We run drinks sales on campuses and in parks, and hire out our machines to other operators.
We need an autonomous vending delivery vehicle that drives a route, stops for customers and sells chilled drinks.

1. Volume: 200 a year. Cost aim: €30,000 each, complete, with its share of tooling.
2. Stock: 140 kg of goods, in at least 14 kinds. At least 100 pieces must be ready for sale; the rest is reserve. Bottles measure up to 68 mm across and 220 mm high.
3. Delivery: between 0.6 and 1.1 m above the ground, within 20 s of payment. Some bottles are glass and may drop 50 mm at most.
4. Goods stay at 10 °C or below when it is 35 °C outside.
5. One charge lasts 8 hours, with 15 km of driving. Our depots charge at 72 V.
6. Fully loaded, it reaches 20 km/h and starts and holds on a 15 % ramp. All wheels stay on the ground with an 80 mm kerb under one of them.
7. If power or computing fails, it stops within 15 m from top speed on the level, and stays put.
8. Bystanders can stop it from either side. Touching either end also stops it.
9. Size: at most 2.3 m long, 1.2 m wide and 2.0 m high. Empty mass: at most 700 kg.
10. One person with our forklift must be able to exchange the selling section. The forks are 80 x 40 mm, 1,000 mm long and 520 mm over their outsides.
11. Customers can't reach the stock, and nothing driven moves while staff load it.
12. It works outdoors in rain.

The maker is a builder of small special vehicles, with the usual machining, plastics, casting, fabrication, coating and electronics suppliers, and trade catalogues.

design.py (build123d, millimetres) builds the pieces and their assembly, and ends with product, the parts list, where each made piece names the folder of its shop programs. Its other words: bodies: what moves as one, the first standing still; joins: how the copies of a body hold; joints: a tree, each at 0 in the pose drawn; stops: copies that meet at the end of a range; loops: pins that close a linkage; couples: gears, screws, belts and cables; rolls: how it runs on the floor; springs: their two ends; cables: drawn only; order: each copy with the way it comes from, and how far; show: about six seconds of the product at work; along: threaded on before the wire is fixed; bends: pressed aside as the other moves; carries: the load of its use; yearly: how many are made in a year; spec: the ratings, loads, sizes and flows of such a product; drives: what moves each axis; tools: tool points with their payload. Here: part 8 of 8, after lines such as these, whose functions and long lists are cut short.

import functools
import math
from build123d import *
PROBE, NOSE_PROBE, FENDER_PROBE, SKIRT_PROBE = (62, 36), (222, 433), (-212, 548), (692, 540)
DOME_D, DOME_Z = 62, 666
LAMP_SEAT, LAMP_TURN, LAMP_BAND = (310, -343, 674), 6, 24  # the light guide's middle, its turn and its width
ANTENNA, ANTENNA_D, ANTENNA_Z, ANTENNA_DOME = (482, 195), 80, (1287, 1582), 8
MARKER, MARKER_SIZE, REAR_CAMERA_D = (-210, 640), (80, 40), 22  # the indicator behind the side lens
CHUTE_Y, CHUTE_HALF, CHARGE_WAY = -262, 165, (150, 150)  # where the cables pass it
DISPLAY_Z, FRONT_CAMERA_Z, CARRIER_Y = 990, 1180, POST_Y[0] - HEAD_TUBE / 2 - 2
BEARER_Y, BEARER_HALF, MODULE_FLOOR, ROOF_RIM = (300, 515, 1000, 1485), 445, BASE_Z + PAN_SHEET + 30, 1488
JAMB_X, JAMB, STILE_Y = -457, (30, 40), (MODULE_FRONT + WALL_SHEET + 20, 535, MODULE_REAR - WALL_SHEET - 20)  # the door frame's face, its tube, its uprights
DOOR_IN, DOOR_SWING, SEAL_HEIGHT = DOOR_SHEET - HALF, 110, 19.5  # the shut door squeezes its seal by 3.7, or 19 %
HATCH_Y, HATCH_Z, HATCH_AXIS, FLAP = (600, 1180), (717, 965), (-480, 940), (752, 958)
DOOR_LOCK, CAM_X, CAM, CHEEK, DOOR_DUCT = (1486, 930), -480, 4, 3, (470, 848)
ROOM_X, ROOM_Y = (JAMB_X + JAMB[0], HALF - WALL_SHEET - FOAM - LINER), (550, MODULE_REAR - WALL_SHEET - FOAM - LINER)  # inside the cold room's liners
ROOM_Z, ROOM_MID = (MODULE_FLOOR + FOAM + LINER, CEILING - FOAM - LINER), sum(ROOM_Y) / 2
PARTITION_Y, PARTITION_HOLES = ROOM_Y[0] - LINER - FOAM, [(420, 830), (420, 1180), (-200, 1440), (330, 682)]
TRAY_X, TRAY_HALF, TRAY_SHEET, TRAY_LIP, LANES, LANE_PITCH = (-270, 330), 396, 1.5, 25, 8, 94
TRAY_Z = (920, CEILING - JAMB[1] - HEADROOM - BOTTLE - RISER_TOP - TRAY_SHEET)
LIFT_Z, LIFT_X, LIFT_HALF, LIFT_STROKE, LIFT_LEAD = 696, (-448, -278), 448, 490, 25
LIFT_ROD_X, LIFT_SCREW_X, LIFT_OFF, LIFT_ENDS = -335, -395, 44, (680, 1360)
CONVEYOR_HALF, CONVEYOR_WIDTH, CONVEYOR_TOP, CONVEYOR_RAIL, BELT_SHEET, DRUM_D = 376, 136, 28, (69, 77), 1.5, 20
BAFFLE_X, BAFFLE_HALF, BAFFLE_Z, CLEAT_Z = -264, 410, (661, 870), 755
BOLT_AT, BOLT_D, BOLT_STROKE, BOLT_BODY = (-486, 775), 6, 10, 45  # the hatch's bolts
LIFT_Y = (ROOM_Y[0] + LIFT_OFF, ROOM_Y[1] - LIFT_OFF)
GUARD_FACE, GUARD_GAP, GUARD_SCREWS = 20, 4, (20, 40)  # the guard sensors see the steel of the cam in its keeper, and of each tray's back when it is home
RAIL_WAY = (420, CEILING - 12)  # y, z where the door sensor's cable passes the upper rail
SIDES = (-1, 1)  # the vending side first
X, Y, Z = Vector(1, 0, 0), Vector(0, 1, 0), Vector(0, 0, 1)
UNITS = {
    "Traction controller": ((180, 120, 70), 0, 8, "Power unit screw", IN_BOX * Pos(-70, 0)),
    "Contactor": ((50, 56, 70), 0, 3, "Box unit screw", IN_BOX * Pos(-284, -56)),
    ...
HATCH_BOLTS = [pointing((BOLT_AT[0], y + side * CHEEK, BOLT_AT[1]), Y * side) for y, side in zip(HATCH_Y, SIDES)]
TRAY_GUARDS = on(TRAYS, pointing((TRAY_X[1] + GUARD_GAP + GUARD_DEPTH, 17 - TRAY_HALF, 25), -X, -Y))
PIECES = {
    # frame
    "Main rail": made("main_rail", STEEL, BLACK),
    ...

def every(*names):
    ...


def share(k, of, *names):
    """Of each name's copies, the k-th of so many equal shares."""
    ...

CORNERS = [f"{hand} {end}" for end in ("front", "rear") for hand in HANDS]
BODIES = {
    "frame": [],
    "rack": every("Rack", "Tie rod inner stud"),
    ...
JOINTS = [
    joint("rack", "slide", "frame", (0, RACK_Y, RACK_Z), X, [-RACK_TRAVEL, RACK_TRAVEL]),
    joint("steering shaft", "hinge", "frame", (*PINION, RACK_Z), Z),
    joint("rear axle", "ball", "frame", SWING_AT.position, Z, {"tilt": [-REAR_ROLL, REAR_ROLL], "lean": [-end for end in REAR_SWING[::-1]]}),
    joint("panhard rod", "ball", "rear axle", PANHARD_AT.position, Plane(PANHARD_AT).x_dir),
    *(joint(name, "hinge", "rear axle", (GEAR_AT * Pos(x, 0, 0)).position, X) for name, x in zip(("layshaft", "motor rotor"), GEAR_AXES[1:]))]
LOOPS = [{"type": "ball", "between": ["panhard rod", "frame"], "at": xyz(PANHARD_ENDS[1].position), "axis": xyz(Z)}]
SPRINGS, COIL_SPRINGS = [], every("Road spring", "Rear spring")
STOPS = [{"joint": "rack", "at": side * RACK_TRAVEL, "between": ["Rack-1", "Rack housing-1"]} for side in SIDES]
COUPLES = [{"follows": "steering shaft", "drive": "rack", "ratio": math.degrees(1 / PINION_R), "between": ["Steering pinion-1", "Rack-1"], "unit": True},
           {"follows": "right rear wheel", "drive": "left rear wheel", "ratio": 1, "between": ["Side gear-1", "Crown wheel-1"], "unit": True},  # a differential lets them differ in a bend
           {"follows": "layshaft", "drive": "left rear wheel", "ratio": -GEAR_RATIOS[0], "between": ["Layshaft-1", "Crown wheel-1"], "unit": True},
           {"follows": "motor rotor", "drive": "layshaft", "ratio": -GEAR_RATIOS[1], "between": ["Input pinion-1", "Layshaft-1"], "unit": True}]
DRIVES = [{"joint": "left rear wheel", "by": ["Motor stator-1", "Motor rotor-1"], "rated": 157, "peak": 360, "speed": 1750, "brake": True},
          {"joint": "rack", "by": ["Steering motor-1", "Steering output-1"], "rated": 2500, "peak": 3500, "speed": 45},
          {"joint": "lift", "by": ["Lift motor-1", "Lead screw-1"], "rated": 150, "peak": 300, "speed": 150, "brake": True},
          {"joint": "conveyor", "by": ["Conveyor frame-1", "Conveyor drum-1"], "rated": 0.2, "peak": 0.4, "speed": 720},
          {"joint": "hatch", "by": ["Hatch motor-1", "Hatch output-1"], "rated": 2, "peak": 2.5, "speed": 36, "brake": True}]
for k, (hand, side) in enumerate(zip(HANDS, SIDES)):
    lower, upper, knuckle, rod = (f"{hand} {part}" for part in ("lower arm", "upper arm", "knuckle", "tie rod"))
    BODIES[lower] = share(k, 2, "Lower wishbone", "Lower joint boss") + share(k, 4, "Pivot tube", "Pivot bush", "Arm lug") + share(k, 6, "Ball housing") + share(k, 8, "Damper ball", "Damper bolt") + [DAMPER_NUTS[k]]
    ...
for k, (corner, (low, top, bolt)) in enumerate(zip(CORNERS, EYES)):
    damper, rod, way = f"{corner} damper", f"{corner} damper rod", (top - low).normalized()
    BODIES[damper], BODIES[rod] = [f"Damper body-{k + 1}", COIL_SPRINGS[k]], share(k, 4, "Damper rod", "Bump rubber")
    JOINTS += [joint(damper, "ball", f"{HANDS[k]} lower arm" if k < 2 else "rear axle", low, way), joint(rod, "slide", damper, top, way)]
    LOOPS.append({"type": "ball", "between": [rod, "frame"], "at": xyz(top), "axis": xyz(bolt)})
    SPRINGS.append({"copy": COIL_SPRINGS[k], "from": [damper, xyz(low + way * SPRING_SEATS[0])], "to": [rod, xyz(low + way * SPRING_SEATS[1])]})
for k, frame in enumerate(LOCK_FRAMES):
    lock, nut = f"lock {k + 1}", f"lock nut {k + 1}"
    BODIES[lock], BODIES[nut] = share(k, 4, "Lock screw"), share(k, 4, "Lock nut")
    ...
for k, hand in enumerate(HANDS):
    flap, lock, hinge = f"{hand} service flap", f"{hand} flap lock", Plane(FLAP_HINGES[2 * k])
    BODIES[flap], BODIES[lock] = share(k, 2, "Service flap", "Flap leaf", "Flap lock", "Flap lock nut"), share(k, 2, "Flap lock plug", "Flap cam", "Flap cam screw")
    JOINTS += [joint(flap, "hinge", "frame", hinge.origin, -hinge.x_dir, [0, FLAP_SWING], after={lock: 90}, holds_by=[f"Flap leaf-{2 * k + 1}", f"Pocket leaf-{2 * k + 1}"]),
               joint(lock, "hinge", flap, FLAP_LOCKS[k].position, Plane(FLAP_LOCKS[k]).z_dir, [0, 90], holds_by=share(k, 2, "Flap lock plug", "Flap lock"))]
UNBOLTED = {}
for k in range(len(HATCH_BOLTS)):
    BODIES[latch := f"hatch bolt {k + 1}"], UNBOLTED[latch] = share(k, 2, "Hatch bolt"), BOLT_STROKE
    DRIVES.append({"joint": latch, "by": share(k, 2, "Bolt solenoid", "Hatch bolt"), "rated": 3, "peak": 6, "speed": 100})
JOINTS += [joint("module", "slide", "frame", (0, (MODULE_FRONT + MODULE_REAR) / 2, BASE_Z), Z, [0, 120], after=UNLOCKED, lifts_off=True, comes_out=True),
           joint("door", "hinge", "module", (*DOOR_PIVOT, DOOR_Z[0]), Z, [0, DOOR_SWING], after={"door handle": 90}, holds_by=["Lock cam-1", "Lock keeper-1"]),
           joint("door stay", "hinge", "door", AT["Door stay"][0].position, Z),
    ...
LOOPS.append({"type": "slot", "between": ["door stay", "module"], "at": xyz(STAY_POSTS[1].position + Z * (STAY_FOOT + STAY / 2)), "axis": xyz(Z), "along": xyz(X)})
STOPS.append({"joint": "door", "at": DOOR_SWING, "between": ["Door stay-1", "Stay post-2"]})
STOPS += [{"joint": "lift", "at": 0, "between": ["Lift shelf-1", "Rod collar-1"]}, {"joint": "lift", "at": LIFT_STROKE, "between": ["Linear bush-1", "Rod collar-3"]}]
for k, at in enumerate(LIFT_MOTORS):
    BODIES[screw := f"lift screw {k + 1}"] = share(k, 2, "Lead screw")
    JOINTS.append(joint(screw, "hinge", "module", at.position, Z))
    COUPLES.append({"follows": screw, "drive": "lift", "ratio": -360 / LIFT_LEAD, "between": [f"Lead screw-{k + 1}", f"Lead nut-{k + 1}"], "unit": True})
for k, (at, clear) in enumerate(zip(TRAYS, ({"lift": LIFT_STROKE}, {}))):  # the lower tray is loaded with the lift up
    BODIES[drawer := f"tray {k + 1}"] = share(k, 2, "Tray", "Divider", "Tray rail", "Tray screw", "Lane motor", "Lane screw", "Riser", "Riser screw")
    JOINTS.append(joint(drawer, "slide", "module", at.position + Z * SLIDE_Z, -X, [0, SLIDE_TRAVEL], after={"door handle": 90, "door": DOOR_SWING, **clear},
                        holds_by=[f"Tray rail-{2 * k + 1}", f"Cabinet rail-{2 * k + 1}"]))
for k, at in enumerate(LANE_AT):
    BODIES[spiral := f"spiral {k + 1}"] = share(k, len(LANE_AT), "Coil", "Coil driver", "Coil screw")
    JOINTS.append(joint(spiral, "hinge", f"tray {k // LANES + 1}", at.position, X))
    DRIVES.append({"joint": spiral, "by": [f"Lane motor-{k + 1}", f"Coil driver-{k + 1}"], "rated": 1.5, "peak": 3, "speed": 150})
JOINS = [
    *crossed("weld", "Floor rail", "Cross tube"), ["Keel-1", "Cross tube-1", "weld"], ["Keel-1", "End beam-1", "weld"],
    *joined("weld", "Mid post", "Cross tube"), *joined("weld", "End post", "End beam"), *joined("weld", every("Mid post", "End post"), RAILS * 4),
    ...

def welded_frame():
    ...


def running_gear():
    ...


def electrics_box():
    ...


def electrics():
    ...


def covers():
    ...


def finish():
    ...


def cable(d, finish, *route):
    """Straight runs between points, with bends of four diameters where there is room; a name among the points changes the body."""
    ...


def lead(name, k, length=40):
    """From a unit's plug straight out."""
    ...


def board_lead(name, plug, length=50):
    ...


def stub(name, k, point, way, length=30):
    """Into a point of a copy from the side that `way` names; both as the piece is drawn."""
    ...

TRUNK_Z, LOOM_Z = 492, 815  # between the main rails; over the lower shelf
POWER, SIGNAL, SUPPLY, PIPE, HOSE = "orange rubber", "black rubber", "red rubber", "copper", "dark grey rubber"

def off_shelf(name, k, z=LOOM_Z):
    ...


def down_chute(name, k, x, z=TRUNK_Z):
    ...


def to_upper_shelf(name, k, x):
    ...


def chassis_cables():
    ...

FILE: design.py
def head_cables():
    hub, computer = "Sensor hub", "Driving computer"
    cables = [cable(11, SUPPLY, *off_shelf(hub, 0), *off_shelf("Backup relay", 2)[::-1]), cable(11, SUPPLY, *off_shelf("Backup relay", 0), *off_shelf("Backup battery", 1)[::-1]),
              cable(11, SIGNAL, *off_shelf(hub, 10, LOOM_Z + 35), *off_shelf("Backup battery", 0, LOOM_Z + 35)[::-1]),
              cable(4, SIGNAL, *stub("Service switch", 0, (0, 10, -32), -Z, 70)[::-1], (-335, 100, 940), (-335, 100, LOOM_Z), *off_shelf("Backup relay", 1)[::-1]),
              cable(4, SIGNAL, *stub("Charging socket", 0, (0, 12, -32), -Z, 70)[::-1], (335, 100, 940), (335, 100, LOOM_Z), *off_shelf("Stop relay", 10)[::-1]),
              cable(5, SUPPLY, *off_shelf(hub, 2, 790), *off_shelf("Stop relay", 6, 790)[::-1]),
              cable(8, SIGNAL, *off_shelf(hub, 9), *to_upper_shelf(computer, 7, 60)), cable(5, SIGNAL, *off_shelf(hub, 9), *to_upper_shelf("Router", 1, 200)),
              cable(5, SIGNAL, *off_shelf(hub, 9), *to_upper_shelf("Satellite receiver", 1, 300)),
              cable(6, SIGNAL, *off_shelf(hub, 6), *stub("Text display", 0, (0, -75, 20), -Y, 100)),
              cable(4, SIGNAL, *down_chute(hub, 6, 0, DOME_Z - 6), stub("Camera dome", 0, (0, 0, -30), Z)[1]),
              cable(4, SIGNAL, *off_shelf(computer, 4, FRONT_CAMERA_Z - 50), (0, -180, FRONT_CAMERA_Z - 50), *stub("Front camera", 0, (0, -18, 14), -Y, 32)),
              cable(7, SIGNAL, *off_shelf(computer, 6, 1150), *stub("Roof lidar", 0, (-5, 0, 0), -Z, 300)),
              cable(4, SIGNAL, *off_shelf("Satellite receiver", 0, 1150), *stub("Roof lidar", 0, (6, 0, 0), -Z, 300)),
              cable(5, SIGNAL, *stub("Service switch", 0, (0, 0, -32), -Z, 70)[::-1], (-335, 110, 940), (-335, 110, LOOM_Z), *off_shelf("Stop relay", 3)[::-1])]
    for k, (hand, side) in enumerate(zip(("Right", "Left"), SIDES)):
        chute = lambda plug, x, z: down_chute(hub, plug, side * x, z)
        cables += [cable(5, SIGNAL, *stub("Stop button", k, (0, 0, -40), -Z, 120)[::-1], (side * 335, 90, 1130), (side * 335, 90, LOOM_Z + 10), *off_shelf("Stop relay", 4 + k, LOOM_Z + 10)[::-1]),
                   cable(4, SIGNAL, *off_shelf(computer, 2 + 3 * k, 1200), *stub("Roof camera", k, (0, 0, 0), -Z, 200)),
                   cable(5, SIGNAL, *off_shelf("Router", 2 * k, 1300), *stub("Antenna", k, (-ANTENNA_D / 2, 0, 160), -X, 120)),
                   cable(4, SIGNAL, *off_shelf(hub, 7, LOOM_Z + 20), (side * 335, 70, LOOM_Z + 20), (side * 335, 70, 1300), *stub("Antenna", k, (-ANTENNA_D / 2, 0, 140), -X, 120)),
                   cable(5, SIGNAL, *chute(7, LAMP_SEAT[0], LAMP_SEAT[2]), (side * LAMP_SEAT[0], -305, LAMP_SEAT[2])),
                   cable(4, SIGNAL, *chute(7, 325, MARKER[1]), (side * 415, CHUTE_Y, MARKER[1]), (side * 415, *MARKER), (side * 438.4, *MARKER)),
                   cable(4, SIGNAL, *chute(8, 280, 585), (side * 415, CHUTE_Y, 585), (side * 415, FENDER_PROBE[0], FENDER_PROBE[1] + 13), (side * 439.3, FENDER_PROBE[0], FENDER_PROBE[1] + 13)),
                   cable(4, SIGNAL, *chute(8, 235, NOSE_PROBE[1]), (side * 235, -367.1, NOSE_PROBE[1])),
                   cable(6, SIGNAL, *chute(8, 255, 480), (side * 300, -325, 430), *stub("Corner lidar", k, (0, 0, 72), Z, 50))]
    return cables

def module_cables():
    board = functools.partial(board_lead, "vending")
    riser = lambda dx: ["module", *stub("Module plug", 0, (dx, 0, 18), Z, 250)[::-1]]
    fused = lambda k: ["module", *lead("Module fuses", k, 70)]
    hole = lambda k, dx=0, dz=0: [(PARTITION_HOLES[k][0] + dx, y, PARTITION_HOLES[k][1] + dz) for y in (470, ROOM_Y[0] + 40)]
    coil_end = ROOM_MID - UNITS["Evaporator"][0][0] / 2
    cables = [cable(10, SUPPLY, *riser(6), *lead("Module fuses", 3, 70)[::-1]), cable(5, SIGNAL, *riser(-6), *board("supply", 130)[::-1]),
              cable(6, SUPPLY, *fused(1), *board("supply", 100)[::-1]), cable(6, SUPPLY, *fused(0), *lead("Lift driver", 3, 60)[::-1]),
              cable(6, SUPPLY, *fused(2), *stub("Condensing unit", 0, (-28, -20, 110), Z, 120)),
              cable(10, HOSE, "module", *stub("Evaporator", 0, (-250, 110, 60), Y, 23)[::-1], *hole(3)[::-1], (330, 470, MODULE_FLOOR + 5)),
              cable(4, SIGNAL, "module", *board("lift", 90), *lead("Lift driver", 0, 50)[::-1]), cable(5, SIGNAL, "module", *board("payment", 90), *lead("Payment unit", 1, 55)[::-1]),
              cable(4, SIGNAL, "module", *board("cooling", 100), *stub("Condensing unit", 0, (-28, 20, 110), Z, 160)),
              cable(5, SIGNAL, "module", *board("cooling", 80), (380, 440, 900), (427, 505, 900), (427, 505, 836), (427, coil_end, 836)),
              cable(8, PIPE, "module", *stub("Condensing unit", 0, (-110, 0, 145), Z, 55)[::-1], (300, 440, 875), (413, 440, 875), (413, 504, 875), (413, 504, 832), (413, coil_end, 832)),
              cable(6, PIPE, "module", stub("Condensing unit", 0, (150, 90, 186), Y)[1], (420, coil_end, 821)),
              cable(4, SIGNAL, "module", *lead("Payment unit", 2, 60), *stub("Roof antenna", 0, (0, 0, 0), -Z, 90)),
              cable(6, SIGNAL, "module", *lead("Payment unit", 0, 60), (-340, 370, 1160), (-400, 350, 1160), "door", (-440, 345, 1243), (-440, 420, 1243), (DOOR_IN + 22, 438, 1243)),
              cable(4, SIGNAL, "module", *board("hatch", 90), (-380, 345, 800), "door", (-440, 380, 800), (-445, *DOOR_DUCT), (-486, DOOR_DUCT[0] + 5, DOOR_DUCT[1]), *stub("Hatch motor", 0, (0, 76, -13), Y, 16))]
    bolt = lambda k, dz: [(BOLT_AT[0] + out, HATCH_BOLTS[k].position.Y + SIDES[k] * 25, BOLT_AT[1] + dz) for out in (24, 11)]
    over_hatch = [(*bolt(k, 0)[0][:2], HATCH_Z[1] + 25) for k in (0, 1)]
    cables += [cable(4, SIGNAL, "module", *board("bolts", 90), (-380, 355, 810), "door", (-440, 390, 810), (-445, DOOR_DUCT[0] + 10, DOOR_DUCT[1]), (-479, DOOR_DUCT[0] + 12, DOOR_DUCT[1]),
                     (-479, HATCH_Y[0] - 28, DOOR_DUCT[1]), (BOLT_AT[0] + 24, HATCH_Y[0] - 28, DOOR_DUCT[1]), *bolt(0, -5)),
               cable(4, SIGNAL, "door", *bolt(0, 5)[::-1], *over_hatch, *bolt(1, 5))]
    riser_x, wall_y, under_roof = BAFFLE_X - 6, ROOM_Y[0] + 7, ROOM_Z[1] - 4  # clear of the goods and of the lift
    down_wall = lambda z: ["module", *board("conveyor", 100), (-140, 400, 1380), *hole(2, -9, 0), (riser_x, wall_y, 1390), (riser_x, wall_y, z)]
    cables += [cable(3, SIGNAL, *down_wall(LIFT_ENDS[0] + 6), *stub("Lift sensor", 0, (0, -8, 6), -Y, 20)),
               cable(4, SIGNAL, *down_wall(930), (-295, wall_y + 10, 930), (-295, wall_y + 10, 1060), "lift", (-295, LIFT_Y[0] + 20, 860), (-295, LIFT_Y[0] + 20, LIFT_Z + 14),
                     *stub("Conveyor frame", 0, (sum(CONVEYOR_RAIL) / 2, -CONVEYOR_HALF, 14), -Y, 14))]
    for k, (y, side) in enumerate(zip(LIFT_Y, SIDES)):
        over = lambda x: [(x, ROOM_Y[0] + 60, under_roof), (x, y, under_roof)] * k
        cables += [cable(6, SIGNAL, "module", *lead("Lift driver", 1 + k, 70), (-120, 400, 1400), *hole(2, 8 * k - 3, 6), *over(-195), *stub("Lift motor", k, (28.5, 0, -30), X, 60)),
                   cable(4, SIGNAL, "module", *board("lights", 110), (-130, 400, 1390), *hole(2, 8 * k - 3, -6), *over(-188), (-280, ROOM_Y[k] - side * 25, 1310), *stub("Light strip", k, (0, 9, 575), Y, 16))]
    guard, jamb = lambda k: ["module", *lead("Guard relay", k, 70)], JAMB_X - 8
    cables += [cable(4, SIGNAL, *guard(0), *stub("Module plug", 0, (0, -10, 18), Z, 250)), cable(4, SIGNAL, *guard(1), *lead("Lift driver", 4, 80)[::-1]),
               cable(4, SIGNAL, *guard(2), *board("guards", 115)[::-1]),
               cable(4, SIGNAL, *guard(5), (-390, *RAIL_WAY), (jamb - 12, *RAIL_WAY), (jamb - 12, DOOR_LOCK[0] - 80, RAIL_WAY[1]), (JAMB_X - 2, DOOR_LOCK[0] - 40, RAIL_WAY[1]),
                     (JAMB_X - 2, DOOR_LOCK[0], RAIL_WAY[1]), (JAMB_X - 2, DOOR_LOCK[0], DOOR_LOCK[1] + 80), *stub("Guard sensor", 0, (GUARD_FACE / 2, 0, 10), X, 60))]
    cables += [cable(4, SIGNAL, *guard(3 + k), (380, 390, 1180), *hole(1, -9, 6 * k - 3), (411, at.position.Y, at.position.Z + 50 * way), *stub("Guard sensor", k + 1, (0, way * GUARD_FACE / 2, 9), Y * way, 40))
               for k, (at, way) in enumerate(zip(TRAY_GUARDS, (1, -1)))]
    terminal = lambda lane, x: stub("Lane motor", lane, (x, -12, -64), -Z, 26)
    for k, z in enumerate(TRAY_Z):  # a tray's loom lies in a loop that follows the slides, and goes on from motor to motor
        cables.append(cable(7, SIGNAL, "module", *board(("lower tray", "upper tray")[k], 60), *hole(1, 0, 10 * k - 5), (452, 640, z + 130), (452, 1100, z + 130), (452, 1100, z + 60),
                            f"tray {k + 1}", (452, 680, z + 60), *terminal(LANES * k, -6)))
        cables += [cable(6, SIGNAL, f"tray {k + 1}", *terminal(lane, 6)[::-1], *terminal(lane + 1, -6)) for lane in range(LANES * k, LANES * (k + 1) - 1)]
    return cables


CABLES = [*chassis_cables(), *head_cables(), *module_cables()]

product = {
    "name": "Autonomous vending vehicle", "yearly": 200, "pieces": PIECES, "bodies": BODIES, "joins": JOINS, "joints": JOINTS, "stops": STOPS, "loops": LOOPS, "couples": COUPLES,
    "springs": SPRINGS, "bends": [share(k, 4, "Bump rubber", "Damper body") for k in range(4)], "drives": DRIVES, "cables": CABLES,
    "rolls": {"along": [0, -1, 0], "wheels": [[f"{corner} wheel", f"Tyre-{k + 1}"] for k, corner in enumerate(CORNERS)]},
    "order": [*welded_frame(), *electrics_box(), *running_gear(), *electrics(), *covers(), *finish()],
    "tools": [{"on": "Conveyor belt-1", "at": [sum(LIFT_X) / 2, ROOM_MID, LIFT_Z + CONVEYOR_TOP], "payload_kg": 2}],
    # two trays of drinks, and the reserve stock on the cold room's floor
    "carries": [*({"on": [tray], "newtons": 320} for tray in every("Tray")), {"on": ["Deck liner-1"], "newtons": 750}],
    "show": [{"move": {"roll": 700}, "seconds": 1.5}, {"move": {"rack": 40}, "seconds": 0.5}, {"move": {"rack": 0}, "seconds": 0.5}, {"move": {"lift": LIFT_STROKE}, "seconds": 0.9},
             {"move": {"spiral 15": 360}, "seconds": 0.9}, {"move": {"lift": 0, "conveyor": 1800}, "seconds": 1}, {"move": UNBOLTED, "seconds": 0.3}, {"move": {"hatch": 70}, "seconds": 0.8}],
    "spec": {"grams": 560000, "volts": 72, "run_hours": 8}}
